**Background**

We supply machine builders who put wire benders into fenced cells. They need a six-axis robot arm with a gripper that takes a bent wire part out of the bender, turns it level and drops it in a bin. The builder bolts the arm down, connects it to the controller cabinet and may later fit a tool of his own.

**Goals**

- Payload 20 kg at the tool flange, tool included, with load moments up to 45 Nm about the fourth and fifth axes and 30 Nm about the sixth.
- Reach 1,813 mm from the first axis to the wrist centre.
- Speed at least 150°/s on the first three axes and 300°/s on the last three.
- Travel at least 300° on the first axis, ±180° on the fourth, ±90° on the fifth with the gripper fitted, and two full turns on the sixth.
- Repeatability ±0.1 mm at the flange.
- The gripper holds a part at two places at least 300 mm apart, and this distance can be changed. Air and a part-present signal reach it in every wrist position.
- Any motor can be changed in the cell without taking a joint apart.

**Constraints**

- 1,500 arms a year.
- No more than 330 kg with gripper and floor fixing.
- Floor: eight M16 studs on a 464 mm circle, four on each side, at 11° and 33° to either side of the cross axis.
- Tool interface: ISO 9409-1-50-4-M6.
- Supply: 200 V three-phase servo amplifiers and the stop circuit are in the cabinet; air at 5 bar comes in an 8 mm hose.
- IP54, in workshop dust and splashes.
- If control fails, the first three axes must still be stopped within their travel.
- The arm must know its position after a power cut.

**Design reasoning**

**What the brief asks of the joints**

The worst case for the shoulder is the arm stretched level. The wrist centre is then 1,663 mm from the shoulder axis, so the payload asks for 20 × 9.81 × 1.663 + 45 = 371 Nm. I estimate the links at 760 Nm more, or 1,130 Nm in all. The elbow holds 20 × 9.81 × 0.873 + 45 = 216 Nm of payload and an estimated 150 Nm of links, about 370 Nm. The wrist axes hold the brief's 45, 45 and 30 Nm.

**Decisions**

1. **Link lengths.** The shoulder stands 150 mm ahead of the first axis, the lower arm is 790 mm long, and the wrist lies 860 mm ahead of the elbow and 150 mm above it. Reach is 150 + 790 + √(860² + 150²) = 1,813 mm.

2. **The elbow motor rides on the elbow.** The alternative is a motor at the shoulder with a parallel rod. The motor weighs 5.6 kg, so at 790 mm it costs J2 only 43 Nm of its 1,225. That doesn't pay for a rod and its bearings.

3. **A one-sided lower arm.** A central arm between two cheeks would need a second bearing at each end. Here each cycloidal reducer carries its joint on its own angular-contact pair. The motor lies on the axis on the other side, where four screws release it.

4. **Motors and ratios.** Rated torque is motor × ratio × efficiency, capped by what the gearing bears:

| Axis | To hold, Nm | Motor and gears | Rated, Nm |
|---|---|---|---|
| J1 | – | 11 × 120 × 0.8 | 980 |
| J2 | 1,130 | 11 × 141 × 0.8 | 1,225 |
| J3 | 370 | 4.5 × 128 × 0.8 | 412 |
| J4 | 45 | 1.6 × 78.2 × 0.9 | 110 |
| J5 | 45 | 1.27 × 80 × 0.62 | 60 |
| J6 | 30 | 1.27 × 55.6 × 0.68 | 40 |

   Fifteen M12 bolts hold the lower arm to its reducer. At 90 Nm each gives about 37 kN, and with friction of 0.15 they hold 4.8 kNm against the 3.06 kNm peak.

5. **Cables through the turning joints.** J1 has a hollow reducer with a steel pipe, lined to 50 mm. J4 has a bore lined to 44 mm. Power runs in loose single cores. The bundles have free lengths of 560 and 530 mm at J1 and 527 and 502 mm at J4. They twist by up to 320° a metre at J1 and 400° at J4, which must still be checked against what the cables allow. Between the two joints the bundle runs outside, under a sheet cover on the lower arm.

6. **A roll axis with little play.** J4 has two spur stages, the last one round its bore. Teeth that aren't ground after hardening must be hobbed thin, which would leave 0.17 mm of play in the last stage. With J5 bent square, that is 0.17 / 73 × 100 = 0.23 mm at the flange, more than the whole ±0.1 mm band. So the ring gear and its pinion are ground after hardening, to 0.05 mm of play (0.05 / 73 × 100 = 0.07 mm at the flange), which costs a grinding step on two gears. A thin second gear, turned by six springs (6 × 50 N × 62 mm = 19 Nm), takes up what is left. A crossed-roller bearing, 100 × 140 × 16, carries the forearm.

7. **Wrist motors in the forearm.** Behind the elbow, they would drive through nested shafts that fill the J4 bore. In the forearm the pair weighs 3.3 kg at 0.6 m and costs J3 19 Nm. Spur and hypoid gears run along one cheek of a fork. That cheek is a separate gear housing, so the wrist is built on the bench and lowered in from the side.

8. **Air and signal for a tool that turns.** J6 travels ±450°, and loose hoses would wind round the wrist. A bought rotary feed-through has four air passages and a slip ring. Its lines leave the forearm by a grommet and cross J5 in an 830 mm conduit loop. The loop wears, but it is changed without opening the wrist.

9. **Gripper.** Two bought parallel grippers stand 348 mm apart on a 40 mm slotted beam, where they can be moved.

10. **Stops.** J1 has a soft steel pin that bends over a hardened post. J2 and J3 have steel pins with polyurethane buffers.

11. **Materials.** Base and turret are cast iron, since their weight loads neither J2 nor J3. The lower arm, elbow, forearm and wrist are A356 aluminium in temper T6, which keeps the mass down where it has to be lifted.

**Making 1,500 a year**

- Castings: sand, with cores for the cable ways and gear rooms. They need draft and machining stock on their joint faces, and openings wherever there is a core.
- Gears: 16MnCr5, hobbed and case-hardened; bores and bearing seats ground, and also the teeth of J4's ring gear and its pinion.
- Sheet covers and brackets: laser-cut and mostly bent, which needs no special dies. The motor cover is cast and the gear cover milled. The floor plate is cut from 25.4 mm steel.
- Joint rings, pins and pipes: turned. Gripper blocks and wrist gear cases: milled.
- Bought: motors with brakes and absolute encoders, reducers, hypoid and bevel sets, bearings, seals, valves, grippers and the feed-through.
- Four C cells, in a case on the outside of the rear connector plate, keep the encoders' count.

**Assembly and service**

1. Join the J1 reducer, turret and base, then fit the cable pipe from below.
2. Bolt the base to the floor plate. Fit the J1 motor, then the J2 reducer and motor.
3. Bolt the J3 reducer into the lower arm, and the arm to J2.
4. Add the elbow casing, then the J3 motor.
5. Mesh the J4 gears on the bench, add bearing plate, hub and forearm, and bolt that unit to the elbow. Two of the eight forearm bolts go in after a quarter turn. Then fit the J4 motor.
6. Build and shim the wrist on the bench, then lower it into the forearm. The wrist housing is warmed to 90 °C to go over the J6 shaft, because one bearing can't pass the bevel pinion.
7. Grease and plug the gear rooms, draw in the harness, close the covers and fit the gripper.

Prop the link that it holds before removing any motor from J2 to J6, since its brake goes with it.

**Check against the brief**

- Payload and moments: met at the wrist, 60 Nm at J5 against 45. Not shown at J2 and J3: their 1,130 of 1,225 Nm and 370 of 412 Nm rest on estimates, so the links' moments must be worked out from the model before release. A part held in the lower jaws alone is up to √(364² + 172²) = 403 mm from the J5 axis, where 45 Nm allows 11.4 kg even before the gripper's own 7 kg or so is counted.
- Reach: met, 1,813 mm.
- Speed: the gearing allows 175°/s or more on J1 to J3 and 360°/s or more on J4 to J6. Lifting the full load at full stretch at 150°/s takes about 3.7 kW from the 2.5 kW J2 motor, so the motor must be shown to give 10 Nm at 3,525 rpm for that long, and its heat over the cycle worked out; else J2 needs a larger one.
- Travel: met; J1 340°, J4 ±200°, J5 ±110° with the gripper, J6 900°.
- Repeatability: missed at full stretch if J1 comes to a point now from one side, now from the other; otherwise to be tested on the whole arm. Against more than 19 of the allowed 45 Nm, J4's springs give way and the last stage's play returns, 0.07 mm at the flange. The first stage always adds 0.12 / 52 × 14 / 117 × 100 = 0.03 mm. Together that is 0.10 mm, half of the 0.2 mm that ±0.1 mm allows. No load holds J1's gears to one side, and their unground teeth leave up to 0.24 mm of play at the centre gear's wheel and 0.10 mm at its sun. At full stretch that is (0.24 / 86 + 0.10 / 42) / 36.75 × 1,913 = 0.27 mm at the flange, before the reducer's own play is counted. So J1 must come to each point from the same side; the builder has yet to be asked if he can keep to that.
- Gripper: spacing met, 348 mm and adjustable. Air and signal cross J6 in the feed-through; the conduit loop is to be tested at both ends of J5's travel.
- Motor change: met for J1 to J4, four screws each. At the wrist the J5 motor comes out before J6; to be tried on the first arm.
- Mass: met, 250 + 34 + 7 = 291 kg.
- Floor and tool interfaces: met, eight 18 mm holes on 464 mm and four M6 on 50 mm. Supply: 200 V and the 8 mm hose fit; the buyer must still confirm 90 V for the brakes and 24 V.
- IP54: to be tested.
- Stops: missed on J1; fitted on J2 and J3, but not shown to hold. J3's peak torque alone bends its long pin with 1,030 / 0.12 × 27 / 785 = 295 MPa, which leaves unhardened steel little for the moving arm. J1's peak torque alone presses on its pin with 2,450 / 0.138 = 17,800 N, about what bends it, so little is left to stop the moving arm. Before any arm is released, the pin, its post and their sockets in the castings must be made strong enough to stop the arm with its 20 kg from full speed at full stretch with the motor still driving, and pass a crash test at that. Still to be worked out are the energy that they must take up, the load on the castings, and the room for a thicker pin beside the J1 reducer. J3's pin must be made stronger too, and the stops of J2 and J3 worked out and tested for the same crash.
- Position after a power cut: met while the cells last; how long must be worked out from the encoders' standby current.

The model doesn't have these changes yet: it still has the J1 pin, post and sockets and the J3 pin that must be made stronger.

Other weak spots: J2's 3,060 Nm peak exceeds the J1 reducer's permitted tilting moment of 2,450 Nm, though not its momentary 4,900 Nm, so the controller must keep it for emergency stops. The J4 layshaft bearings last an estimated 5,200 h at rated torque and full speed. The conduit loop swings beside the wrist, and the cell must leave it room.

design.py (build123d, millimetres) builds the pieces and their assembly, and ends with product, the parts list, where each made piece names the folder of its shop programs. Its other words: bodies: what moves as one, the first standing still; joins: how the copies of a body hold; joints: a tree, each at 0 in the pose drawn; stops: copies that meet at the end of a range; couples: gears, screws, belts and cables; order: each copy with the way it comes from, and how far; show: about six seconds of the product at work; stands: false if it is held, hung or bolted down; mounted: what a wall, door or bench holds; yearly: how many are made in a year; spec: the ratings, loads, sizes and flows of such a product; drives: what moves each axis; tools: tool points with their payload; harnesses: wires and cables with their ends, holds and runs, cut to length; tolerances: datums, sizes and fits that matter, by piece. Part 1 of 7:

FILE: design.py
"""Six-axis machine tending arm, 20 kg payload, 1813 mm reach, with a two-station wire gripper."""
from functools import cache
from math import acos, atan, atan2, copysign, cos, degrees, dist, hypot, pi, radians, sin, sqrt, tan

from build123d import *


class Sizes:
    """A group of named sizes."""

    def __init__(self, **sizes):
        vars(self).update(sizes)


def polar(radius, angle, about=(0, 0)):
    return about[0] + radius * cos(radians(angle)), about[1] + radius * sin(radians(angle))


def bolt_circle(d, count, first=0, about=(0, 0)):
    return [polar(d / 2, first + 360 * k / count, about) for k in range(count)]


def grid(us, vs):
    return [(u, v) for u in us for v in vs]


def both(v):
    return -v, v


# ---------------------------------------------------------------- axes
# Each link has its own frame: x forward, y along the pitch axes, z up when all joints stand at zero.
SHOULDER = (150, 525)
ARM_LENGTH = 790
J4_LINE = (0, 150)
WRIST_CENTRE = (860, 0)
FLANGE_REACH = 100
POSE = Sizes(j1=-7, j2=17.5, j3=46.5, j4=-14, j5=-43, j6=6)
LIMITS = Sizes(j1=(-170, 170), j2=(-100, 160), j3=(-200, 85), j4=(-200, 200), j5=(-180, 180), j6=(-450, 450))
J5_WITH_TOOL = (-110, 110)  # released in the controller while this gripper is on the flange

# ---------------------------------------------------------------- shop standards
CENTRE = [(0, 0)]
DRAFT = 1.5
STOCK = 3
SPOT = 2  # depth of a spot face
LEAD_IN = 0.5
SLIP = 0.04  # comes off a spigot's diameter
PRESS, PIN_PRESS, PIPE_PRESS = 0.03, 0.04, 0.08  # interference on a ground seat, on the shank of a locating pin, and on a turned pipe
BEARING_FIT = 0.01  # on a journal: m5 if added, g5 if taken off; off a seat: M7
K5 = {8: 0.004, 12: 0.005, 55: 0.008, 75: 0.008}  # ISO 286, middle of the band: on a journal that turns under its load; the outer ring then slides in an H7 seat
CLAMP_GAP = 0.2  # stays open under a presser, so that its screws load the bearing's ring
END_FLOAT = 0.4  # between a ball bearing and its shoulder, where another bearing locates the shaft
SHIM = 0.3  # the middle of a set from 0.1 to 0.5, in steps of 0.02
ZERO_PIN, ZERO_NOTCH = 8, 4  # a gauge pin or blade enters both links when their axis stands at zero
THIN, THICK, HEAVY = 1.9, 3.04, 4.76  # sheet gauges
LUG = 0.8  # thickness of a ring terminal
EARTH_NUT, EARTH_WASHER = (6, 10, 5.2), (6.4, 12, 1.6)  # ISO 4032 and ISO 7089
GREASE_PORT = 8
AIR_PORT = 5  # M5
EYEBOLTS = {10: (16, 25, 45), 12: (20, 30, 54)}  # DIN 580: shank, collar and eye, ring
CLINCH_HOLE = 5.4  # for a self-clinching nut M4
K_FACTOR = 0.38
DRILL_POINT = 140
PITCH = {3: 0.5, 4: 0.7, 5: 0.8, 6: 1, 8: 1.25, 10: 1.5, 12: 1.75, 16: 2}
CLEAR = {3: 3.4, 4: 4.5, 5: 5.5, 6: 6.6, 8: 9, 10: 11, 12: 13.5, 16: 18}
HEAD = {3: 5.5, 4: 7, 5: 8.5, 6: 10, 8: 13, 10: 16, 12: 18, 16: 24}  # ISO 4762
COUNTERBORE = {3: 6.5, 4: 8, 5: 10, 6: 11, 8: 15, 10: 18, 12: 20, 16: 30}
HEX_KEY = {3: 2.5, 4: 3, 5: 4, 6: 5, 8: 6, 10: 8, 12: 10, 16: 14}
KEYS = {12: (4, 4, 2.5), 14: (5, 5, 3), 15: (5, 5, 3), 19: (6, 6, 3.5), 24: (8, 7, 4)}  # DIN 6885: width, height, depth in the shaft
HARD_WASHERS = {10: (10.5, 18, 1.6), 12: (13, 20, 2)}  # ISO 7092
SPLINE = Sizes(teeth=13, tip=11.84, root=10.24)  # DIN 5480, 12 x 0.8
TIE_SLOT = (3.5, 9)
LIP_GRIP = 1.4  # a seal's lip is this much smaller than its shaft
SEAL_CONE = (4, 5)  # DIN 3760: the end that enters a lip seal loses this much of its diameter over this length
SEAL_LEAD_IN = 0.8  # of a lip seal's seat
CORD, GROOVE_DEPTH, GROOVE_WIDTH = 2, 1.55, 2.8  # ISO 3601 face seal

# ---------------------------------------------------------------- bought drives
MAIN_MOTOR = Sizes(frame=130, length=245, cap=42, flange=12, pilot=110, pilot_high=5, pcd=145, screw=8, shaft=24, reach=42, socket=26)
ELBOW_MOTOR = Sizes(frame=100, length=200, cap=36, flange=10, pilot=95, pilot_high=3, pcd=115, screw=8, shaft=19, reach=40, socket=20)
ROLL_MOTOR = Sizes(frame=80, length=188, cap=28, flange=8, pilot=70, pilot_high=3, pcd=90, screw=5, shaft=14, reach=30, socket=20)
WRIST_MOTOR = Sizes(frame=60, length=126, cap=18, flange=7, pilot=50, pilot_high=3, pcd=70, screw=4, shaft=14, reach=30, socket=12)

# Cycloidal reducers; heights count from the carrier's output face.
J1_RV = Sizes(od=250, body=215, carrier=199, hub=178, bore=66, height=72, case=(10, 70), flange=(38, 62), discs=(26, 54), pcd=233, bolts=14, screw=8,
              pins=52, pin_circle=196, pin=6, throw=1.3, cam=30, pillar=(72, 32), module=1.75, sun=48, planet=33, shift=0, face=9, seat=95,
              out_screw=12, out_holes=[polar(75, a + b) for a in (60, 180, 300) for b in (-20, 0, 20)])
J2_RV = Sizes(od=221, body=186, carrier=160, hub=150, bore=28, height=66, case=(10, 63), flange=(25, 49), discs=(24, 50), pcd=203, bolts=16, screw=10,
              pins=40, pin_circle=168, pin=7, throw=1.5, cam=38, pillar=(52, 36), module=1.25, sun=16, planet=56, shift=0.2, face=9, seat=0,
              out_screw=12, out_holes=[polar(62, a + b) for a in (60, 180, 300) for b in (-31.5, -10.5, 10.5, 31.5)] + bolt_circle(76, 3, 60))
J3_RV = Sizes(od=159, body=130, carrier=118, hub=104, bore=22, height=58, case=(8, 56), flange=(20, 38), discs=(22, 44), pcd=145, bolts=16, screw=6,
              pins=40, pin_circle=116, pin=5, throw=1, cam=26, pillar=(36, 24), module=1, sun=15, planet=48, shift=0.3, face=7, seat=0,
              out_screw=10, out_holes=[polar(42, a + b) for a in (60, 180, 300) for b in (-28, 0, 28)])

# Bearings and lip seals: bore, outside, width
B629, B688, B6201, B6805, B6811, B6815 = (9, 26, 8), (8, 16, 5), (12, 32, 10), (25, 37, 7), (55, 72, 9), (75, 95, 10)  # the 688 with C3 clearance for its tight journal
B7201, B7901 = (12, 32, 10), (12, 24, 12)  # angular contact: one bearing, and a pair back to back
J4_BEARING, J5_BEARING, J6_BEARING = (100, 140, 16), (50, 66, 8), (70, 86, 8)  # crossed rollers
J1_SEAL, J2_SEAL, J3_SEAL, INPUT_SEAL = (62, 80, 8), (40, 55, 8), (32, 45, 7), (25, 35, 7)
J4_SEAL, BORE_SEAL, J6_SEAL = (110, 125, 7), (55, 63, 5), (75, 85, 7)
O_RINGS = Sizes(j1=90, pipe=68, carrier=50, motor=116)  # bores; each ring lies between the grease and the bolt holes
WAY = 50  # bore of J4 and J6

# ---------------------------------------------------------------- gears
# Spur teeth run as they leave the quench, so they are hobbed thin for it; only J4's ring gear and its pinion are ground afterwards
BACKLASH = 0.03  # of the module, off each tooth
QUENCH = 0.0006  # of the pitch diameter, off each tooth as well: room for 0.1% of growth and 0.07% out of round
GRIND = -0.0125  # less off each ground tooth, which also needs no room for the quench: 0.025 is left, or 0.05 of play between the two gears
SUN_PLAY = 0.05  # more off the teeth of a sun that its motor's pilot centres among three planets
# Input gears; lengths count from the motor's flange. The bevel leads the hub into its seal and leaves the hob its run-out; land is the bore behind the undercut.
J1_INPUT = Sizes(motor=MAIN_MOTOR, module=J1_RV.module, teeth=30, shift=0, hub=40, start=8, hub_end=39, land=1, face=(39, 57), play=0, screw=6, set_at=None)
J2_INPUT = Sizes(motor=MAIN_MOTOR, module=J2_RV.module, teeth=J2_RV.sun, shift=J2_RV.shift, hub=J2_SEAL[0], start=7, hub_end=47, bevel=6, land=1, face=(62, 73), play=SUN_PLAY, screw=6, set_at=None)
J3_INPUT = Sizes(motor=ELBOW_MOTOR, module=J3_RV.module, teeth=J3_RV.sun, shift=J3_RV.shift, hub=J3_SEAL[0], start=4, hub_end=47, bevel=2, land=1, face=(112, 123), play=SUN_PLAY, screw=5, set_at=28)
J4_INPUT = Sizes(motor=ROLL_MOTOR, module=0.8, teeth=14, shift=0.2, hub=INPUT_SEAL[0], start=4, hub_end=32.5, bevel=5.5, land=3, face=(43, 51), play=0, screw=5, set_at=19)
WRIST_INPUT = Sizes(motor=WRIST_MOTOR, module=0.8, teeth=17, shift=0, hub=INPUT_SEAL[0], start=4, hub_end=32.5, bevel=4.5, land=3, face=(43, 53), play=0, screw=5, set_at=19)
UNDERCUT = 4  # near the floor of an input gear's bore, for the slotting tool to run out in
CENTRE_GEAR = Sizes(teeth=98, bore=66, foot=292, sun=(303, 313.5), wheel=(334.5, 346), shoulder=347, collar=79, journal=B6815[0] + K5[B6815[0]])
# Module and shift are the output stage's; its flanks bear 1080 MPa at the rated torque and 1340 at the peak.
J4_GEARS = Sizes(module=1.25, wheel=131, pinion=14, ring=117, shift=0.3, lay_angle=-15, motor_angle=103, seat=15, journal=B6201[0] + K5[B6201[0]],
                 hub=(143, 28), wheel_face=(151, 159), pinion_face=(159, 182), ring_face=(164.5, 182), key=(151, 14), relief=24)
# Six springs of 50 N turn a thin second gear against the J4 ring gear with 19 Nm, so that the two grip the pinion's teeth without play.
SCISSOR = Sizes(face=(160, J4_GEARS.ring_face[0]), bore=104, circle=124, springs=6, coil=4.9, wire=1.1, turns=10, free=20, fitted=16, pocket=(17, 9, 3.2), shoulder=(5, 2), play=0.2, pin=5)
WRIST_GEARS = Sizes(module=WRIST_INPUT.module, wheel=34, idler=74, idler_journal=B688[0] + K5[B688[0]], hub=17, key=(718.5, 14))
# Hypoid sets with a cylindrical pinion; ring gives the radii of the teeth, span the toothed length from the wrist centre.
J5_HYPOID = Sizes(module=1.6, teeth=40, starts=1, offset=29, pitch_d=17, addendum=1.3, flanks=(20, 20), ring=(34, 44), span=(-37, -19.5), shank=17)
J6_HYPOID = Sizes(module=1, teeth=40, starts=4, offset=-13, pitch_d=11.6, addendum=0.9, flanks=(30, 10), ring=(20, 27.5), span=(-27, -13), shank=13)
BEVEL = Sizes(module=1.5, pinion=18, wheel=50, face=9, backlash=0.02)

# ---------------------------------------------------------------- base
BASE = Sizes(foot=343, foot_high=25, corner=26, anchors=grid(both(150), both(150)), bottom_d=340, top_d=304, top=235, step=200, wall=20,
             rear=-150, rear_half=112, roof=205, seat=230, window=(160, 124), window_z=110, stop=(137, 0), dowels=grid([0], both(161)), foot_holes=grid(both(122), both(160)), roof_holes=bolt_circle(222, 4, 45),
             earth=(-108, 60))
# The floor anchors stand in the rim on both sides of the foot, where a socket wrench reaches their nuts
MOUNTING_PLATE = Sizes(d=510, thick=25.4, hole=200, floor_anchors=[polar(232, side + a) for side in both(90) for a in (-33, -11, 11, 33)])
PANEL = Sizes(size=(196, 160), screws=grid(both(89), (45, 110, 175)), socket=(0, 149), socket_hole=(112, 35), socket_screws=grid(both(65), both(16)),
              battery=(34, 88), battery_size=58, battery_deep=56, battery_ears=grid(both(35), [0]), air=(-30, 70), earth=(-62, 68), gasket=1)
PLUG = Sizes(size=(120, 43), socket=29, hood=54, gland=22, cable=24, entry=(-34, 0))  # size 24B heavy-duty connector
J1_PIPE = Sizes(bore=56, tube=63, flange=100, thick=8, neck=60.5, pcd=86, track=352, top=384)
LINER = Sizes(wall=2.8, band=8, collar=7)
J1_LINER, J4_LINER = Sizes(bore=50, seat=57, length=174), Sizes(bore=44, seat=WAY, length=99)
CABLE_SEAL = Sizes(bore=21, high=12)
J1_DRAIN = Sizes(sump=(84, 4), drop=(-16, 34), z=217.5, face=145, plug=16)
BASE_BRACKET = Sizes(screws=[polar(J1_PIPE.pcd / 2, a) for a in both(15)], width=40, leg=18, drop=145, tie=95)
# The turret's pin meets the sleeve just past 170 degrees. In a crash the soft pin bends over the hard sleeve, and is replaced.
J1_STOP = Sizes(sleeve=22, high=16, socket=24, screw=5, bolt_seat=9, thread=8, pin=24, pin_at=(-139, 0), drop=55, sunk=36)
J1_ZERO = polar(132, 142)

# ---------------------------------------------------------------- turret
TURRET = Sizes(under=292, disc=[(0, 280), (140, 280), (140, 333, 8), (114, 341, 5), (108, 361, 6), (0, 374)], gear_room=182, gear_roof=347, crank_roof=317,
               pad=385, pad_x=(-68, 78), pad_under=308, pad_y=(-48, 182), pinion_room=62, pinion_floor=319, motor_angle=87,
               drum=254, rim=-93, stop_face=-97, flange_seat=-56, drum_floor=-20, drum_back=14, bead=[(104, 12), (111, 22, 5), (122, 22, 6), (126, 2), (104, 2)], boss=142, motor_face=35, web=-78,
               column=[(-24, 320, 5), (186, 320, 5), (186, 520, 5), (44, 520, 5), (34, 456, 5), (-24, 425, 5)],
               front_stop=[(118, 274, 6), (192, 274, 6), (192, 430, 6), (118, 430, 6)],
               rear_stop=[(-46, 325, 4), (-12, 325, 4), (-10, 418, 10), (48, 445, 4), (48, 472, 4), (4, 470, 8), (-6, 447, 12), (-41, 428, 14)],
               tail=[(-178, 276, 8), (-90, 276, 8), (-90, 338, 8), (-178, 338, 8)], tail_half=40, tail_screws=grid((-167, -151), [306]),
               guard_lug=[(6, 494, 6), (50, 494, 6), (50, 558, 6), (6, 558, 6)], guard_face=-70, guard_screws=grid([15], (508, 544)),
               well=(-82, 26, 386, 488), well_y=(-66, 46.5), hollow_floor=-62,
               hollow=[(122, 345, 6), (176, 345, 6), (176, 396, 6), (130, 397, 20), (84, 413, 20), (56, 434, 4), (42, 428, 4), (42, 394, 5), (84, 394, 5), (84, 372, 5), (110, 367, 5)],
               ledge=(-14, 50, 326, 343, -130), ledge_screws=grid((7, 28), [-120]),
               drain_pad=(36, 80, 294, 330, -137), drain=(60, 310), j1_ports=grid((-12, 24), [332]), j2_port=polar(84, 0, SHOULDER),
               eye=(150, -36), eye_face=652, fixture_holes=[polar(129, a) for a in (130, 155, 205)])
J1_MOTOR_AT = polar(J1_INPUT.module * (J1_INPUT.teeth + CENTRE_GEAR.teeth) / 2, TURRET.motor_angle)
GUARD = Sizes(front=22, top=562, under=474, rear_top=-66, rear=-92, roof=104)
# The ramp leans to the rear by its slope and to the near side by its fold; places on it count along the fold and across it.
TURRET_BRACKET = Sizes(heel=(-180, 333), slope=38, length=90, fold=130, under=296, toe=-140, edge=[(138, 44, 6), (120, 74, 8), (126, 118, 8)], lip=((10, 24), (104, 138)), lip_fold=37, lip_drop=12,
                       ties=[(77, 57), (97, 81)], finger=(-86, 368, 381, 58))

# ---------------------------------------------------------------- lower arm
ARM = Sizes(inner=-100, parting=-116, outer=-185, half=(81.5, 76), hub=(122, 108), waist=250, blend=300, edge=(6, 14), wall=9,
            slope=(700, 790), head=-150, channel=(90, 722, -145), recess=(89, 67), floor=-128, carrier_face=-105, pocket=-133, hollow=(108, 690),
            core_holes=grid([0], (280, 455, 625)), core_feet=grid([0], (240, 385, 540)), core_hole=34, side_hole=(47, 205), side_d=24, buffer=(0, 220), ribs=bolt_circle(124, 3, 90), plugs=bolt_circle(124, 3, 90)[1:], plug_face=-138,
            j3_ports=grid([-8], (ARM_LENGTH - 28, ARM_LENGTH + 28)), earth=(16, 340), stop_pins=[polar(120, a, (0, ARM_LENGTH)) for a in (-121, -72.5)])
J2_STOP = Sizes(pin=40, bore=40, sunk=24, buffer=60, high=21, head=(50, 3), bolt_seat=9)  # a steel pin in a socket of the arm, in a polyurethane tube
J3_STOP = Sizes(pin=20, hole=19.98, bore=19.5, buffer=30, high=32, long=60, short=40, sunk=28)  # the elbow's long pin meets the arm's two short ones
J3_ZERO = (49, -74)
ARM_COVER = Sizes(top=20, foot=29, half=56, high=40, span=(156, 650), tabs=((80, 148), (660, 722)), tab_half=37,
                  screws=grid(both(44), (204, 604)), holes=grid(both(44), (226, 584)), ties=(112, 138, 250, 558, 670, 696))

# ---------------------------------------------------------------- elbow
J4_LAY = polar(J4_GEARS.module * (J4_GEARS.pinion + J4_GEARS.ring) / 2, J4_GEARS.lay_angle, J4_LINE)
J4_MOTOR_AT = polar(J4_INPUT.module * (J4_INPUT.teeth + J4_GEARS.wheel) / 2, J4_GEARS.motor_angle, J4_LAY)
ELBOW = Sizes(parting=-38, arm_side=-66, carrier_face=-62, motor_side=-25, bolt_seat=-42, adapter_face=-9, adapter=150, adapter_pcd=134, adapter_pilot=108,
              cheek=[(-90, -88, 86), (50, -88, 60), (162, -34, 10), (200, 16, 10), (200, 56, 6), (150, 56, 4), (150, 100, 4), (-90, 100, 42)],
              web=[(48, 85, 4), (165, 85, 4), (165, 252, 4), (140, 252, 6)], web_y=(-60, -32),
              lug=[(-102, -60, 4), (-55, -60, 4), (-70, 6, 4), (-86, 6, 4), (-102, -36, 8)], lug_y=(-52, -28),
              plate=[(-38, 86, 30), (*J4_LAY, 70), (62, 192, 57), (-38, 221, 32), (38, 153, 130)], gap=0.8, rim=5, back=119, bevel=138, joint=183, front=213, floor=140,
              room=[(*J4_LINE, 79), (*J4_LAY, 56), (*J4_MOTOR_AT, 22)], motor_face=108, motor_pad=(104, 232, 110), top=259, dowels=[(25, 240), (40, 65)],
              bolts=[polar(86, a, J4_LINE) for a in (98, 135, 168, 200, 235, 270)] + [polar(63, a, J4_LAY) for a in (-75, -20, 35)] + [(70, 232)],
              stop=(108, 53), vent=(120, 20), bracket_screws=grid([188], (27, 46)), box_pads=(-44, -12), box_face=112, box_y=-46,
              valve_screws=grid((148, 168), [-4]), side=152, cover_screws=grid((148, 170), [128]), eye=(-42, 237), eye_turn=-20, j4_ports=[(112, 110), (105, 165)])
J3_DRAIN = Sizes(at=(-12, -54), face=-78, deep=66)
J4_HUB = Sizes(joint=199, bearing=195, face=223, spigot=(60, 4), pcd=80, bolts=8, bolt_seat=175, ring=158, ring_pcd=150, ring_face=221, pipe=(128, 182), zero=165)
ELBOW_BRACKET = Sizes(x=(178, 248), under=18, crease=58, top=108, lean=36, ties=grid((216, 240), [40]), lip_tie=(219, 94))
CONNECTOR_COVER = Sizes(x=(62, 182), top=140, under=-32, floor=150, tie=(132, 62), foot=(22, 17), foot_screw=(87, -41.5))
BOX = Sizes(x=(-68, 12), y=(-86, -6), under=ELBOW.box_face + THICK, high=60, lid=14, wall=2.5, post=9, gland_z=33, board=(60, 48), posts=grid(both(26), both(20)), lid_screws=grid(both(34), both(34)))
# Both bundles for the forearm are tied to the box plate's wing on their way back, turn, and are tied again side by side, facing the J4 bore.
BOX_WING = Sizes(front=-40, end=90, tie=-56, motors=(74, 8), tool=(58, 24), bridge=16)
# The valves are stacked on the bracket's sloping flange; their x runs up that flange, and their z away from it.
VALVES = Sizes(corner=113, fold=70, y=(-29, 21), plate_end=227, base=(-46, 2, 24), slice=(-40, 4, 26), pitch=18, top=82, ties=[(-28, 4), (-8, -4)], screws=grid([-22], both(17.5)),
               socket=(-22, 12), outlets=both(6.5), exhausts=[(-30, 0), (-24, 1), (-30, 2), (-10, 2)], tee=(196, -4), tee_screws=grid([22], both(12)), tee_rise=25)

# ---------------------------------------------------------------- forearm and wrist
# Rows: x, near side, far side, half height, near corner, far corner.
FOREARM = Sizes(rows=[(217, -58, 58, 58, 55, 55), (325, -58, 58, 58, 55, 55), (470, -58, 72, 60, 16, 20), (770, -58, 72, 60, 16, 20)], wall=7,
                rear_wall=247, flat=325, seat=-38, joint=729, step=-26, crotch=110, cheek=47, end=55, hatch=(348, 452, 34), bay=(484, 49),
                bolts=grid((742, 754), both(52)), dowels=grid([747], both(35)), tie=(459, -16), tie_holes=grid([0], both(9)))
FLAT_COVER = Sizes(x=(328, 466), half=47, screws=grid((340, 401, 459), both(41)), hole=(400, 0), hole_d=36, bundle=11, spare_holes=grid([372], both(6)))
MOTOR_COVER = Sizes(start=468, hump=481, top=-102, ledge=-54, seat=-46, half=54, wall=4.5, dips=(557, 691), screws=grid([474], both(42)) + grid((521, 592, 663, 720), both(55)))
GEAR_HOUSING = Sizes(face=-96.5, gasket=0.5, room=90, front_bearing=800.5, pinion_y=-78, bolt_seat=-90,
                     screws=grid((734, 795), both(46)) + [polar(49.5, a, WRIST_CENTRE) for a in (-90, -30, 30, 90)])
GEAR_COVER = Sizes(top=MOTOR_COVER.top, seat=GEAR_HOUSING.face - 0.8 * GEAR_HOUSING.gasket, spigot=-88.5, ports=grid([885], both(14)))
# Both wrist motors hang side by side on one gear case; the J6 motor drives through an idler
J5_PINION_AT, J6_PINION_AT = [(GEAR_HOUSING.pinion_y, h.offset) for h in (J5_HYPOID, J6_HYPOID)]
J5_MOTOR_AT = polar(WRIST_GEARS.module * (WRIST_INPUT.teeth + WRIST_GEARS.wheel) / 2, -40, J5_PINION_AT)
IDLER_AT = polar(WRIST_GEARS.module * (WRIST_GEARS.idler + WRIST_GEARS.wheel) / 2, 1.5, J6_PINION_AT)
J6_MOTOR_AT = polar(WRIST_GEARS.module * (WRIST_INPUT.teeth + WRIST_GEARS.idler) / 2, 0, IDLER_AT)
DRIVE = Sizes(motors=665, case=685, gears=(708, 718), floor=719, room=15, outline=[(-96.5, -47, 5), (34, -47, 5), (34, 20, 5), (-28, 47, 5), (-96.5, 47, 5)], waist=(-96, 8, -12),
              case_screws=[(-74, 8), (-55, 27), (-56, -22), (-38, 12)], plate_screws=[(-91, 4), (-88, -39), (-8, -41.5), (28.5, 3), (-46, 41.5)],
              dowels=[(-74, -40), (-32, 30)], inlet=(711, 8), outlet=(-42, -34))
WRIST = Sizes(rows=[(-104, 44, 37, 12), (-50, 45, 39, 12), (-22, 48, 47, 12), (78, 48, 47, 10)], tail=98, hollow=(-82, -40, 38, 31), core_hole=(-62, 0), core_plug=(24, 5), plug_face=36, side=46,
              front=72, room=82, room_end=-17,
              bearing=-52.5, trunnion_end=-57, pair=-56, far_shoulder=(29, 49), pcd=38, ring_pcd=74, ring=(61.5, 82), cap_screws=grid(both(36.5), both(36.5)), nose=90, cap_seat=83,
              ports=[(-6, -26), (40, 26)], port_face=45)
FLANGE = Sizes(bearing=62, joint=66, pcd=63, gear_pcd=61, bolt_seat=90, zero=57)
# The bevel wheel stands between two bearings: the crossed rollers in front, and a ball bearing on this pipe behind.
# That one is tight against the collar and floats in its seat, by the play off the floor.
J6_PIPE = Sizes(end=-35, seal=-31.5, floor=WRIST.room_end - B6811[2], front=40, journal=B6811[0] + K5[B6811[0]], collar=(56.5, 3), play=1)

# ---------------------------------------------------------------- tool; x counts from the flange
ISO_FACE = Sizes(pcd=50, recess=31.5, dowel=6)  # ISO 9409-1-50-4-M6
TOOL = Sizes(adapter=(120, 30), plate=(124, 160), beam_at=100, beam=40, beam_z=(-265, 310), beam_screws=grid([0], both(69)), stations=(176, -172), sensor_z=42, throttles_z=-114)
BEAM_SLOT, BEAM_FRONT, BEAM_SIDE = TOOL.beam_at + TOOL.beam / 2, TOOL.beam_at + TOOL.beam, -TOOL.beam / 2
MOUNT = Sizes(heel=102, front=151, side=-31, high=46, screws=grid([BEAM_SLOT], both(12)), spare_holes=grid([145.5], both(8)))
RISER = Sizes(x=(134, 174), y=(-38, 31), high=60, screws=grid([0], both(18)), head_seat=151, bore=(158, 14), spare_holes=grid((152, 167), both(24)), plate=8)
CLAMP_ANGLE = Sizes(heel=102, thick=6, high=44, screws=grid([-32], both(14)))
THROTTLE_BLOCK = Sizes(x=(104, 140), face=-40, z=(-23, 33), tie=(BEAM_SLOT, 27), screw=(BEAM_SLOT, -13), head_seat=-31, inlets=grid([114], (1, 15)), outlets=grid([-29], (1, 15)))
SENSOR_BRACKET = Sizes(heel=104, front=200, under=-22, top=24, flange=36, roof=(146, 186, 204), sensor_back=10, sensor=42)
FITTING = Sizes(high=14, elbow=9, reach=18)
GRIPPER = Sizes(size=(62, 46, 50), shoulder=40, guide=24, finger=(16, 24, 8), gap=14, stroke=(-6, 4), screws=[(-25, -17), (25, 17)], ports=[(-14, 12), (2, 28)],
                jaw=34, jaw_screws=grid([3], both(6)), wire=8, pinion=6)
HOLDER = Sizes(size=(26, 56, 48), axis=26, run_bore=33, loop_bore=26.7, span=43, first=437, second=830, aside=12, head_seat=42, stand=FOREARM.seat - THICK - GEAR_COVER.top,
               stand_screws=grid([0], both(18)))
HOLDER_SCREWS = grid([0], both(HOLDER.span / 2))
FEED_THROUGH = Sizes(d=116, front=85, hollow=84, waist=98, pcd=100, ring=(33, 67), lug=(34, 48), lug_reach=-80, lug_screws=grid([-72], both(12)), inlets=grid((42, 58), (222, 239)),
                     socket=(50, 256), outlets=(40, 20, 160, 140), tool_socket=220, stub=9)
# The conduit's last holder leans toward the tool and dips, so that the loop stands off the wrist as one even ring.
HOLDER_BRACKET = Sizes(foot=-8, corner=-178, toe=-31, half=36, tip=(-58, 14), lean=29, dip=33, leg=58, holder=(34, -29), pin=(-41, 25), pin_hole=9.5, spacer=(16, 40))

# ================================================================ sketching and feature helpers
PLANES = {"X": Plane.YZ, "Y": Plane.XZ, "Z": Plane.XY}
WAYS = {"X": Vector(1, 0, 0), "Y": Vector(0, 1, 0), "Z": Vector(0, 0, 1)}
FEATURES = []  # the machined features in the order they are modelled


def level(axis, height):
    """The sketch plane square to an axis; its coordinates are (y, z), (x, z) or (x, y)."""
    return PLANES[axis].offset(-height if axis == "Y" else height)


def spot(way, height, at=(0, 0), turn=0):
    """A place on a level, with its z along way ("+X", "-Y", ...)."""
    plane = level(way[1], height)
    return Plane(plane.from_local_coords(at), plane.x_dir, WAYS[way[1]] * int(way[0] + "1")).location * Rot(0, 0, turn)


def spots(way, height, points):
    return [spot(way, height, at) for at in points]


def seen(place, points, axis):
    """Where points of a placed part lie in the sketch planes of an axis."""
    return [tuple(PLANES[axis].to_local_coords((place * Pos(*at)).position))[:2] for at in points]


def around(centre, points):
    return [(centre[0] + u, centre[1] + v) for u, v in points]


def belt(circles):
    """The face inside a belt laid anticlockwise round circles (u, v, r); a negative r is a hollow, 0 a sharp corner."""
    pairs = list(zip(circles, circles[1:] + circles[:1]))
    normals = [degrees(atan2(b[1] - a[1], b[0] - a[0]) - acos((a[2] - b[2]) / hypot(b[0] - a[0], b[1] - a[1]))) for a, b in pairs]
    edges = []
    for k, (a, b) in enumerate(pairs):
        sweep = (normals[k] - normals[k - 1]) % 360 - (360 if a[2] < 0 else 0)
        if a[2]:
            edges.append(Edge.make_three_point_arc(*[polar(a[2], normals[k - 1] + sweep * f, a) for f in (0, 0.5, 1)]))
        edges.append(Edge.make_line(polar(a[2], normals[k], a), polar(b[2], normals[k], b)))
    return Face(Wire(edges))


def outline(corners):
    """A polygon of corners (u, v) or (u, v, radius)."""
    if sum(a[0] * b[1] - a[1] * b[0] for a, b in zip(corners, corners[1:] + corners[:1])) < 0:
        corners = corners[::-1]
    circles = []
    for k, corner in enumerate(corners):
        here, radius = Vector(corner[:2]), corner[2] if len(corner) > 2 else 0
        back, on = ((Vector(corners[(k + step) % len(corners)][:2]) - here).normalized() for step in (-1, 1))
        centre = here + (back + on) * (radius / on.cross(back).length) if radius else here
        circles.append((centre.X, centre.Y, radius if on.cross(back).Z > 0 else -radius))
    return belt(circles)


def oblong(u0, u1, v0, v1, radius=0):
    return outline([(u0, v0, radius), (u1, v0, radius), (u1, v1, radius), (u0, v1, radius)])


def centred(wide, high, radius=0, at=(0, 0)):
    return oblong(at[0] - wide / 2, at[0] + wide / 2, at[1] - high / 2, at[1] + high / 2, radius)


def disc(d, at=(0, 0)):
    return Pos(*at) * Face(Wire.make_circle(d / 2))


def octagon(across, corner=0):
    return outline([(*at, corner) for at in bolt_circle(across / cos(pi / 8), 8, 22.5)])


def hexagon(across):
    return outline(bolt_circle(across / cos(pi / 6), 6))


def pierced(face, *holes):
    """A face less holes, each given as (diameter, points) or as a face."""
    return face.cut(*[f for hole in holes for f in ([disc(hole[0], at) for at in hole[1]] if isinstance(hole, tuple) else [hole])]).face()


def prism(axis, start, end, face, draft=0, edge=0):
    """A sketch extruded from one level to another, with draft and a radius on its far edge."""
    way = WAYS[axis] * (1 if end > start else -1)
    sketch = level(axis, start) * face
    with BuildPart(mode=Mode.PRIVATE) as feature:
        extrude(sketch if sketch.normal_at().dot(way) > 0 else -sketch, abs(end - start), taper=draft)
        if edge:
            fillet(feature.faces().sort_by(Axis((0, 0, 0), way))[-1].outer_wire().edges(), edge)
    return feature.part.solid()


def parted(parting, near, far, face, edge=0, draft=DRAFT):
    """A cast body that is drafted both ways along y from the parting."""
    return [prism("Y", parting, end, face, draft, edge) for end in (near, far)]


def chamfered(points):
    """A lathe profile of (diameter, z) or (diameter, z, chamfer), as (radius, z) corners."""
    corners = []
    for k, point in enumerate(points):
        before, here, after = (Vector(p[0] / 2, p[1]) for p in (points[k - 1], point, points[(k + 1) % len(points)]))
        ends = [here + (other - here).normalized() * point[2] for other in (before, after)] if len(point) > 2 else [here]
        corners += [(end.X, end.Y) for end in ends]
    return corners


def spun(points):
    """A lathe profile revolved about z."""
    return Solid.revolve(Plane.XZ * Face(Wire.make_polygon(chamfered(points))), 360, Axis.Z)


def tube(bore, outside, start, end):
    return spun([(bore, start), (outside, start), (outside, end), (bore, end)])


def note(kind, **sizes):
    FEATURES.append(Sizes(kind=kind, **sizes))


def turned(points):
    note("turned", profile=chamfered(points))
    add(spun(points))


def plate(axis, start, end, face):
    note("plate", axis=axis, top=end, bottom=start, face=face)
    add(prism(axis, start, end, face))


def faced(way, height):
    """Everything beyond a level is milled off."""
    note("faced", axis=way[1], top=height + int(way[0] + "1"), bottom=height)
    split(bisect_by=Plane(spot(way, height)), keep=Keep.BOTTOM)


def pocket(axis, top, bottom, face):
    note("pocket", axis=axis, top=top, bottom=bottom, face=face)
    add(prism(axis, top, bottom, face), mode=Mode.SUBTRACT)


def sink(kind, axis, top, bottom, points, profile, **sizes):
    """A round feature at each point; its profile is (diameter, depth)."""
    note(kind, axis=axis, top=top, bottom=bottom, points=points, **sizes)
    cutter = spun(profile)
    add([place * cutter for place in spots(("+" if bottom > top else "-") + axis, top, points)], mode=Mode.SUBTRACT)


def tip(d):
    return d / 2 / tan(radians(DRILL_POINT / 2))


def bored(axis, top, bottom, d, points=CENTRE):
    deep = abs(top - bottom)
    sink("bored", axis, top, bottom, points, [(0, 0), (d, 0), (d, deep), (0, deep)], d=d)


def seat(axis, top, bottom, d, points=CENTRE, lead=LEAD_IN):
    """An H7 bore with its lead-in."""
    deep = abs(top - bottom)
    mouth = [(d + 2 * lead, 0), (d, lead)] if lead else [(d, 0)]
    sink("seat", axis, top, bottom, points, [(0, 0), *mouth, (d, deep), (0, deep)], d=d, lead=lead)


def lead_in(axis, top, bottom, d, points=CENTRE, lead=LEAD_IN):
    """A chamfer at the far end of a seat that is bored from the other side."""
    sink("lead", axis, top, bottom, points, [(0, 0), (d + 2 * lead, 0), (d, lead), (0, lead)], d=d, lead=lead)


def recess(axis, top, bottom, inner, outer, points=CENTRE):
    """A ring-shaped cut: a groove, or the room round a spigot."""
    deep = abs(top - bottom)
    sink("recess", axis, top, bottom, points, [(inner, 0), (outer, 0), (outer, deep), (inner, deep)], inner=inner, d=outer)


def o_ring_groove(way, height, bore, at=(0, 0)):
    recess(way[1], height, height - GROOVE_DEPTH * int(way[0] + "1"), bore - 0.4, bore - 0.4 + 2 * GROOVE_WIDTH, [at])


def drilled(axis, top, bottom, d, points=CENTRE, countersink=0):
    deep = abs(top - bottom) + LEAD_IN
    mouth = [(countersink, 0), (d, (countersink - d) / 2)] if countersink else [(d, 0)]
    sink("drilled", axis, top, bottom, points, [(0, 0), *mouth, (d, deep), (0, deep + tip(d))], d=d, deep=deep, countersink=countersink)


def counterbored(axis, top, head_seat, bottom, screw, points):
    bored(axis, top, head_seat, COUNTERBORE[screw], points)
    drilled(axis, head_seat, bottom, CLEAR[screw], points)


def tapped(axis, top, bottom, screw, points=CENTRE, deep=None):
    length, core = abs(top - bottom), round(screw - PITCH[screw] + 0.001, 1)
    deep = deep or length + 2 * PITCH[screw]
    sink("tapped", axis, top, bottom, points, [(0, 0), (screw, 0), (screw, length), (core, length), (core, deep), (0, deep + tip(core))], d=core, deep=deep, size=screw)


def grease_ports(axis, top, inside, points, thread=13):
    """Holes into a gear room, tapped for a flush plug."""
    tapped(axis, top, top + copysign(thread, inside - top), GREASE_PORT, points, max(abs(top - inside), thread + 3))


def reamed(axis, top, bottom, d, points=CENTRE):
    length, core = abs(top - bottom), d - 0.2
    deep = length + 1
    sink("reamed", axis, top, bottom, points, [(0, 0), (d, 0), (d, length), (core, length), (core, deep), (0, deep + tip(core))], d=core, deep=deep, size=d)


def zero_notch(axis, top, bottom, inner, outer, angle=0, about=(0, 0)):
    pocket(axis, top, bottom, belt([(*polar(radius, angle, about), ZERO_NOTCH / 2) for radius in (inner, outer)]))


def flank(module, teeth, shift, radius, thinner):
    """Half the angle that a 20 degree involute tooth takes up at a radius."""
    pressure = radians(20)
    there = acos(min(1, module * teeth / 2 * cos(pressure) / radius))
    return degrees((pi / 2 + 2 * shift * tan(pressure) - thinner) / teeth + tan(pressure) - pressure - tan(there) + there)


def tip_d(module, teeth, shift=0):
    return module * (teeth + 2 + 2 * shift)


def root_d(module, teeth, shift=0):
    return module * (teeth - 2.5 + 2 * shift)


def hobbed(module, teeth, shift, start, end, play=0, quench=QUENCH):
    """Spur teeth, the first on +x."""
    thinner = round(module * (BACKLASH + quench * teeth) + play, 3)
    note("hobbed", module=module, teeth=teeth, shift=shift, start=start, end=end, thinner=thinner)
    root, top = root_d(module, teeth, shift) / 2, tip_d(module, teeth, shift) / 2 + 0.05
    base = max(root, module * teeth / 2 * cos(radians(20)))
    left, right = ([polar(r, side * (180 / teeth - flank(module, teeth, shift, r, thinner / module))) for r in (base + (top - base) * f for f in (0, 0.1, 0.3, 0.6, 1))] for side in (1, -1))
    feet = [polar(root, degrees(atan2(side[0][1], side[0][0]))) for side in (left, right)] if base > root + 0.02 else []
    floor = [left[0], *feet, right[0]]
    roof = [right[-1], (top + module, 0), left[-1]]
    gap = Face(Wire([Edge.make_spline([Vector(p) for p in side]) for side in (left, right)] + [Edge.make_line(a, b) for run in (floor, roof) for a, b in zip(run, run[1:])]))
    cutter = prism("Z", start, end, gap)
    add([Rot(0, 0, (k + 0.5) * 360 / teeth) * cutter for k in range(teeth)], mode=Mode.SUBTRACT)


def meshed(teeth, turn, other_teeth, toward):
    """How far the gear that lies toward that angle is turned, so that its teeth fall into this one's gaps."""
    return toward + 180 - (180 - teeth * (toward - turn)) / other_teeth


def angle_to(start, end):
    return degrees(atan2(end[1] - start[1], end[0] - start[0]))


def undercut(shaft, start, end):
    """A groove in a bore, just deeper than its keyway."""
    wide, high, sunk = KEYS[shaft]
    d = round(hypot(shaft + 2 * (high - sunk), wide) + 1)
    note("undercut", bore=shaft, d=d, start=start, end=end)
    add(prism("Z", start, end, disc(d)), mode=Mode.SUBTRACT)


def keyway(shaft, start, end):
    wide, high, sunk = KEYS[shaft]
    reach = shaft / 2 + high - sunk + 0.2
    note("keyway", wide=wide, reach=reach, start=start, end=end)
    add(prism("Z", start, end, oblong(0, reach, -wide / 2, wide / 2)), mode=Mode.SUBTRACT)


def key_outline(shaft, middle, length):
    wide = KEYS[shaft][0]
    return belt([(0, middle + end * (length - wide) / 2, wide / 2) for end in (-1, 1)])


def key(shaft, middle, length):
    """A parallel key on the +x side of a shaft along z."""
    _, high, sunk = KEYS[shaft]
    return prism("X", shaft / 2 - sunk, shaft / 2 - sunk + high, key_outline(shaft, middle, length))


def keyseat(shaft, middle, length):
    pocket("X", shaft / 2 + 0.1, shaft / 2 - KEYS[shaft][2], key_outline(shaft, middle, length))


def allowance(angle, thick):
    return radians(abs(angle)) * thick * (1 + K_FACTOR)


def setback(angle, thick):
    """From a bend's line in the flat to the sharp corner of the underside; the inside radius is one thickness."""
    return (2 * thick if angle > 0 else thick) * tan(radians(abs(angle)) / 2) - allowance(angle, thick) / 2


def folded(flat, thick, bends=(), base=None):
    """Sheet metal on z = 0. Each bend (from, to, angle) folds what lies right of its line; outer bends come first."""
    note("folded", flat=flat, thick=thick, bends=bends, base=base)
    body = prism("Z", 0, thick, flat)
    for start, end, angle in bends:
        along, zone = Vector(end) - Vector(start), allowance(angle, thick)
        frame = Plane(start, x_dir=along.cross(WAYS["Z"]), z_dir=WAYS["Z"]).location
        body = frame.inverse() * body
        parts = (body - prism("Z", -thick, 2 * thick, oblong(-zone / 2, zone / 2, -0.5, along.length + 0.5))).solids()
        flange = next(part for part in parts if part.is_inside((zone / 2 + 0.1, along.length / 2, thick / 2)))
        rest = next(part for part in parts if part is not flange)
        hinge = Axis((-zone / 2, 0, 2 * thick if angle > 0 else -thick), (0, -1 if angle > 0 else 1, 0))
        knee = Solid.revolve(level("X", -zone / 2) * oblong(0, along.length, 0, thick), abs(angle), hinge)
        body = frame * (rest + [knee, (Pos(-zone, 0, 0) * flange).rotate(hinge, abs(angle))])
    add(body.solid().transform_shape(Matrix()))


def blend(piece, bodies, radius):
    """Adds cast bodies, with a fillet where they meet what is there."""
    before = piece.part
    add(bodies)
    fillet(new_edges(before, *bodies, combined=piece.part), radius)


# ================================================================ castings as they leave the sand
def base_radius(z):
    return (BASE.bottom_d + (BASE.top_d - BASE.bottom_d) * z / BASE.top) / 2


def base_rear(z):
    return BASE.rear - 3.5 - (BASE.step - z) * tan(radians(1.1))


def base_wing(z, inset=0):
    """The box that runs out of the cone to the connector face."""
    rear, half = base_rear(z) + inset, BASE.rear_half + (BASE.step - z) * tan(radians(3)) - inset
    x, y = polar(base_radius(z) - inset - 0.4, 107)
    return level("Z", z) * outline([(x, y), (rear, half, 12), (rear, -half, 12), (x, -y)])


def base_shell(inset, bottom, step, top):
    with BuildPart() as shell:
        revolve(Plane.XZ * outline([(0, bottom), (base_radius(bottom) - inset, bottom), (base_radius(top) - inset, top, 7), (0, top)]), Axis.Z)
        add(prism("Y", -200, 200, outline([(base_rear(z) + inset + 1, z) for z in (-10, 300)] + [(-300, 300), (-300, -10)])), mode=Mode.SUBTRACT)
        wing = loft([base_wing(bottom, inset), base_wing(step, inset)], ruled=True, mode=Mode.PRIVATE).solid()
        add(wing.fillet(3, [e for e in wing.edges().group_by(Axis.Z)[-1] if e.center().X < -60]))
    return shell.part


@cache
def base_body():
    shell = base_shell(0, 0, BASE.step, BASE.top + STOCK)
    with BuildPart() as body:
        add([shell, prism("Z", -STOCK, BASE.foot_high + 2, centred(BASE.foot, BASE.foot, BASE.corner), DRAFT, 3)])
    return body.part


@cache
def base_core():
    shell = base_shell(BASE.wall, -STOCK, BASE.step - BASE.wall, BASE.roof - 2)
    with BuildPart() as core:
        add([shell, prism("X", BASE.rear + 30, BASE.rear - 12, centred(*BASE.window, 10, (0, BASE.window_z)), DRAFT)])
        add(prism("Z", BASE.roof - 10, BASE.top + 25, disc(J1_PIPE.bore), 3))
    return core.part


@cache
def turret_body():
    t = TURRET
    with BuildPart() as body:
        revolve(Plane.YZ * outline(t.disc), Axis.Z)
        add(parted(0, *t.pad_y, oblong(*t.pad_x, t.pad_under, t.pad + 6, 10), 5, 1.1))
        add(parted(0, t.web, 8, outline(t.column), 2))
        add(parted(0, t.stop_face, 12, outline(t.front_stop), 3))
        add(parted(0, t.stop_face, 6, outline(t.rear_stop), 1.5, 1.1))
        add(parted(0, t.guard_face - 2, 6, outline(t.guard_lug), 2))
        add(parted(0, -t.tail_half - 2, t.tail_half, outline(t.tail), 3))
        add(prism("Y", -60, t.ledge[4], oblong(*t.ledge[:3], t.ledge[3] + STOCK, 6), DRAFT, 3))
        add(prism("Y", -90, t.drain_pad[4] - 1, oblong(*t.drain_pad[:4], 6), DRAFT, 2))
        add([prism("Y", 0, t.rim - 1, disc(t.drum, SHOULDER), DRAFT, 5), prism("Y", 0, t.drum_back, disc(t.drum, SHOULDER), DRAFT, 11)])
        add(spot("+Y", 0, SHOULDER) * Solid.revolve(Plane.XZ * outline(t.bead), 360, Axis.Z))
        blend(body, [prism("Y", 0, t.motor_face + STOCK, centred(t.boss, t.boss, 18, SHOULDER), 3, 2)], 5)
        add(parted(0, -60, 4, centred(36, 30, 6, (t.eye[0], t.eye_face - 11)), 2))
        add(Rot(0, -90, 0) * gable(t.under - 5, -1, 0), mode=Mode.SUBTRACT)
    return body.part

@cache
def turret_cores():
    """The J1 gear room, the cable well above it, the hollow of the column, and the J2 reducer's room."""
    t = TURRET
    gears = spun([(0, 275), (J1_RV.body - 5, 275), (J1_RV.body - 7, t.crank_roof - 2), (t.gear_room + 1, t.crank_roof - 2), (t.gear_room, t.gear_roof + 2, 2), (104, t.gear_roof + 2), (100, t.gear_roof - 2), (0, t.gear_roof - 2)])
    well, hollow = (Solid.fuse(*parted(0, *span, face, 2)).solid() for span, face in ((t.well_y, oblong(*t.well, 8)), ((t.hollow_floor, 40), outline(t.hollow))))
    drum = spot("+Y", 0, SHOULDER) * spun([(0, t.rim - 10), (J2_RV.od - 1, t.rim - 10), (J2_RV.od - 4, t.flange_seat - STOCK), (J2_RV.body - 5, t.flange_seat - STOCK), (J2_RV.body - 8, t.drum_floor, 4), (0, t.drum_floor)])
    return gears, well, hollow, drum


def arm_outline(half, hub):
    side = half + ARM.blend
    return belt([(0, 0, hub), (side, ARM.waist, -ARM.blend), (0, ARM_LENGTH, half), (-side, ARM.waist, -ARM.blend)])


@cache
def lower_arm_body():
    a = ARM
    widest = arm_outline(a.half[0], a.hub[0])
    with BuildPart() as body:
        loft([level("Y", a.parting) * widest, level("Y", a.outer - 5) * arm_outline(a.half[1], a.hub[1])], ruled=True)
        crown = [(a.outer, -200), (a.outer, a.slope[0], 60), (a.head, a.slope[1], 60), (a.head, 1000), (-300, 1000), (-300, -200)]
        add(prism("X", -200, 200, outline(crown)), mode=Mode.SUBTRACT)
        fillet([e for e in body.edges() if e.bounding_box().max.Y < a.head + 1 and not (e.geom_type == GeomType.LINE and abs(e.center().X) < 1)], a.edge[1])
        add(prism("Y", a.parting, a.inner + 2, widest, 3, a.edge[0]))
        add(prism("Y", a.inner + 3, a.parting + 1, disc(J3_RV.body - 6, (0, ARM_LENGTH)), 3, 4), mode=Mode.SUBTRACT)
        radius, top = a.recess
        dish = belt([(0, 0, radius), (radius - 24, top - 18, 18), (24 - radius, top - 18, 18)])
        add(prism("Y", a.outer - 1, a.floor - 1.5, dish, 8, 5), mode=Mode.SUBTRACT)
        wide, start, floor = a.channel
        add(prism("Y", a.outer - 1, floor, belt([(0, ARM_LENGTH, wide / 2 + 8), (16 - wide / 2, start + 16, 16), (wide / 2 - 16, start + 16, 16)]), 8, 2), mode=Mode.SUBTRACT)
        add([prism("Y", a.floor, a.floor - 6, belt([(0, 0, 6), (*at, 6)]), 10, 2) for at in a.ribs])
        add([prism("Y", a.floor, a.plug_face - 1.5, disc(28, at), 8, 2) for at in a.plugs + CENTRE])
    return body.part


@cache
def lower_arm_core():
    a = ARM
    half = a.half[1] - a.wall
    with BuildPart() as core:
        add(parted(a.parting - 6, a.outer + a.wall, a.inner - a.wall, oblong(-half, half, *a.hollow, 24), 9))
        add([prism("Y", a.outer, a.outer + 24, disc(26, at), 8, 3) for at in ARM_COVER.screws], mode=Mode.SUBTRACT)
        add(prism("Y", a.inner, a.inner - 53, disc(J2_STOP.pin + 26, a.buffer), 4, 6), mode=Mode.SUBTRACT)
        add([prism("Y", a.inner, a.inner - 36, disc(J3_STOP.pin + 22, at), 4, 4) for at in a.stop_pins], mode=Mode.SUBTRACT)
        add([prism("Y", a.parting, a.inner + 25, disc(d, at), 3) for d, at in [(a.core_hole, at) for at in a.core_holes] + [(a.side_d, a.side_hole)]])
        add([prism("Y", a.outer + 2 * a.wall, a.outer - 25, disc(a.core_hole, at), 3) for at in a.core_feet])  # stand in the drag; the cable cover hides their holes
    return core.part


def gable(x, way, parting):
    """What lies beyond an end face that is drafted both ways along y."""
    reach = 300
    fall = way * reach * tan(radians(1.1))
    return prism("Z", -reach, reach, outline([(x, parting), (x - fall, parting + reach), (x + way * 50, parting + reach), (x + way * 50, parting - reach), (x - fall, parting - reach)]))


def drum_outline(more=0):
    """The J4 bearing plate's outline, grown all round."""
    return belt([(y, z, r + more) for y, z, r in ELBOW.plate])


@cache
def elbow_body():
    e = ELBOW
    with BuildPart() as body:
        add([prism("X", e.bevel, e.front + 8, drum_outline(e.rim)), prism("X", e.bevel, e.back - 1, drum_outline(e.rim), 32)])
        add([gable(e.back, -1, e.parting), gable(e.front + 5.5, 1, e.parting)], mode=Mode.SUBTRACT)
        add(parted(e.parting, e.arm_side - 2, e.motor_side + 2, outline(e.cheek), 3))
        add(parted(e.parting, *e.web_y, outline(e.web), 3))
        add(parted(e.parting, *e.lug_y, outline(e.lug), 2))
        add(parted(e.parting, e.parting - 5, e.motor_pad[2], oblong(e.motor_face - 5, e.bevel + 6, *e.motor_pad[:2], 7), 3, 1.1))
        add(parted(e.parting, -44, 24, oblong(e.bevel + 2, e.joint - 4, e.top - 16, e.top + STOCK, 4), 1.5, 1.1))
        for x in e.box_pads:
            add(parted(e.parting, e.box_y - 14, e.box_y + 16, centred(22, 30, 4, (x, e.box_face - 13)), 2))
    return body.part


@cache
def elbow_core():
    """The gear room, and the rebate that takes the bearing plate."""
    e = ELBOW
    room = prism("X", e.joint + 10, e.floor + 1, belt([(y, z, r + 0.5) for y, z, r in e.room]), 1, 5)
    return room.fuse(prism("X", e.front + 10, e.joint + STOCK, drum_outline(-1.5), 1, 2)).solid()


@cache
def bearing_plate_body():
    with BuildPart() as body:
        add(prism("X", ELBOW.joint - 2, ELBOW.front + 2, drum_outline(), 1.1, 3))
        add(prism("X", ELBOW.front + 2, ELBOW.joint - 2, disc(112, J4_LINE), 2), mode=Mode.SUBTRACT)
    return body.part


def box_section(x, near, far, half, near_corner, far_corner):
    """A rounded section across x, drafted both ways from y = 0."""
    a, b = (half - abs(y) * tan(radians(DRAFT)) for y in (near, far))
    return level("X", x) * outline([(near, -a, near_corner), (0, -half), (far, -b, far_corner), (far, b, far_corner), (0, half), (near, a, near_corner)])


def cheek_outline(start, half, corner=0):
    return belt([(start + corner, corner - half, corner), (*WRIST_CENTRE, FOREARM.end), (start + corner, half - corner, corner)])


@cache
def forearm_body():
    f = FOREARM
    _, near, far, half, near_corner, far_corner = f.rows[-1]
    last = box_section(WRIST_CENTRE[0], near, far, f.end, near_corner, far_corner)
    with BuildPart() as body:
        loft([box_section(*row) for row in f.rows] + [last], ruled=True)
        revolve(last.split(Plane.XY), Axis((WRIST_CENTRE[0], 0, 0), (0, 1, 0)), 180)
        add(parted(0, f.seat - 10, 8, oblong(430, 482, -half - 2.5, half + 2.5, 4), 2))
        raw = f.seat - 2
        add(prism("Z", -100, 100, outline([(f.flat, raw), (1000, raw), (1000, -100), (f.flat - 16, -100)])), mode=Mode.SUBTRACT)
        add(gable(J4_HUB.face - 3.5, -1, 0), mode=Mode.SUBTRACT)
    return body.part


@cache
def forearm_cores():
    """The hollow with its two cover openings, and the gap of the fork."""
    f, w = FOREARM, FOREARM.wall
    rows = [(x, near + w, far - w, half - w, a - w, b - w) for x, (_, near, far, half, a, b) in zip((f.rear_wall, f.rows[1][0], f.rows[2][0], f.joint + 4), f.rows)]
    (rear, half), front = f.bay, f.joint + 3
    with BuildPart() as core:
        loft([box_section(*row) for row in rows], ruled=True)
        add(prism("Z", -100, 100, outline([(f.flat - w, f.seat + 14), (1000, f.seat + 14), (1000, -100), (f.flat - 60, -100)])), mode=Mode.SUBTRACT)
        add(prism("X", J4_HUB.face - 40, f.rear_wall + 5, disc(WAY)))
        add(prism("Y", -15, f.seat - 25, oblong(*f.hatch[:2], *both(f.hatch[2]), 12), DRAFT))
        add(prism("Y", -15, f.seat - 25, outline([(rear, -half, 8), (front, -half, 3), (front, half, 3), (rear, half, 8)]), DRAFT))
    fork = prism("Y", f.seat - 15, f.cheek - 2, disc(2 * f.crotch + 4, WRIST_CENTRE), 1) & prism("Y", -100, 100, oblong(f.joint, WRIST_CENTRE[0] + 80, -80, 80))
    return core.part, fork


@cache
def motor_cover_body():
    c, f = MOTOR_COVER, FOREARM
    end, rim = f.joint + 30, f.seat + 2
    with BuildPart() as body:
        add(prism("Y", rim, c.ledge, outline([(c.start, -48, 6), (c.start + 30, -60, 30), (end, -60, 6), (end, 60, 6), (c.start + 30, 60, 30), (c.start, 48, 6)]), 2, 3))
        add([prism("Y", c.ledge - 1, c.ledge + 4, centred(28, 160, 6, (x, 0)), 30) for x in c.dips], mode=Mode.SUBTRACT)
        add(prism("Y", rim, c.top, oblong(c.hump - 1, end, *both(c.half), 12), DRAFT, 7))
        add(gable(f.joint + 2.5, 1, rim), mode=Mode.SUBTRACT)
    return body.part


@cache
def motor_cover_core():
    c = MOTOR_COVER
    room = oblong(c.hump - 1 + c.wall, FOREARM.joint + 25, *both(c.half - c.wall), 8)
    return Solid.fuse(*parted(FOREARM.seat + 2, c.top + c.wall, FOREARM.seat + 22, room, 3)).solid()


@cache
def gear_housing_body():
    f = FOREARM
    parting = -f.cheek - 6
    cheek = cheek_outline(f.joint - 4, f.rows[-1][3] + 1, 4)
    with BuildPart() as body:
        add([prism("Y", parting, GEAR_HOUSING.face - 2, cheek, DRAFT), prism("Y", parting, f.step + 2, cheek, DRAFT)])
        add(prism("Y", f.step + 3, -f.cheek + 2, disc(2 * f.crotch + 3, WRIST_CENTRE), 2), mode=Mode.SUBTRACT)
    return body.part


@cache
def wrist_body():
    w = WRIST
    with BuildPart() as body:
        loft([box_section(x, -side, side, half, corner, corner) for x, side, half, corner in w.rows], ruled=True)
        add(Solid.fuse(*parted(0, -60, 60, disc(2 * w.tail), draft=3)), mode=Mode.INTERSECT)
        fillet([e for e in body.edges() if e.bounding_box().max.X < w.hollow[0] and e.bounding_box().size.Y + abs(e.center().Y) > 1], 4)
        add(gable(w.front + STOCK, 1, 0), mode=Mode.SUBTRACT)
        add([prism("Y", -30, w.trunnion_end - 2, disc(J5_BEARING[0] + 6), 2), prism("Y", 30, w.far_shoulder[1] + B6805[2] + 2, disc(w.far_shoulder[0] + 6), 2)])
    return body.part


@cache
def wrist_core():
    """Its second print leaves the closed tail through the top"""
    w, (rear, front, side, half) = WRIST, WRIST.hollow
    with BuildPart() as core:
        add(spot("+X", 0) * spun([(0, front - 5), (WAY + 1, front - 5), (WAY + 1, w.room_end + STOCK), (w.room - 5, w.room_end + STOCK + 1), (w.room - 5, w.front + 30), (0, w.front + 30)]))
        add(parted(0, -side, side, oblong(rear, front, -half, half, 8), 5))
        add(prism("Z", 0, half + 32, disc(w.core_plug[0] - 4, w.core_hole)))
    return core.part


# ================================================================ where the drives sit in their links
J1_RV_AT = spot("+Z", BASE.seat)  # in the base
J2_RV_AT = spot("+Y", ARM.carrier_face, turn=-90)  # in the lower arm
J3_RV_AT = spot("-Y", ELBOW.carrier_face)  # in the elbow casing
J3_AT = (0, ARM_LENGTH)
J2_CASE_AT = spot("+Y", ARM.carrier_face, SHOULDER, -90)  # in the turret
J3_CASE_AT = spot("-Y", ELBOW.carrier_face, J3_AT)  # in the lower arm


def case_holes(rv):
    return bolt_circle(rv.pcd, rv.bolts, 180 / rv.bolts)


def motor_holes(motor, at=(0, 0)):
    return bolt_circle(motor.pcd, 4, 45, at)


J4_BOLTS = bolt_circle(J4_HUB.pcd, J4_HUB.bolts, 22.5)
J4_RING_SCREWS = bolt_circle(J4_HUB.ring_pcd, 12)
SCISSOR_SCREWS = bolt_circle(SCISSOR.circle, 3, 30)
SETTING_HOLE = polar(SCISSOR.circle / 2, 90)  # a taper-nosed pin through both gears holds their teeth in line while the layshaft goes in
SCISSOR_SPRINGS = [Rot(0, 0, 360 * k / SCISSOR.springs) * Pos(SCISSOR.circle / 2, 0) for k in range(SCISSOR.springs)]
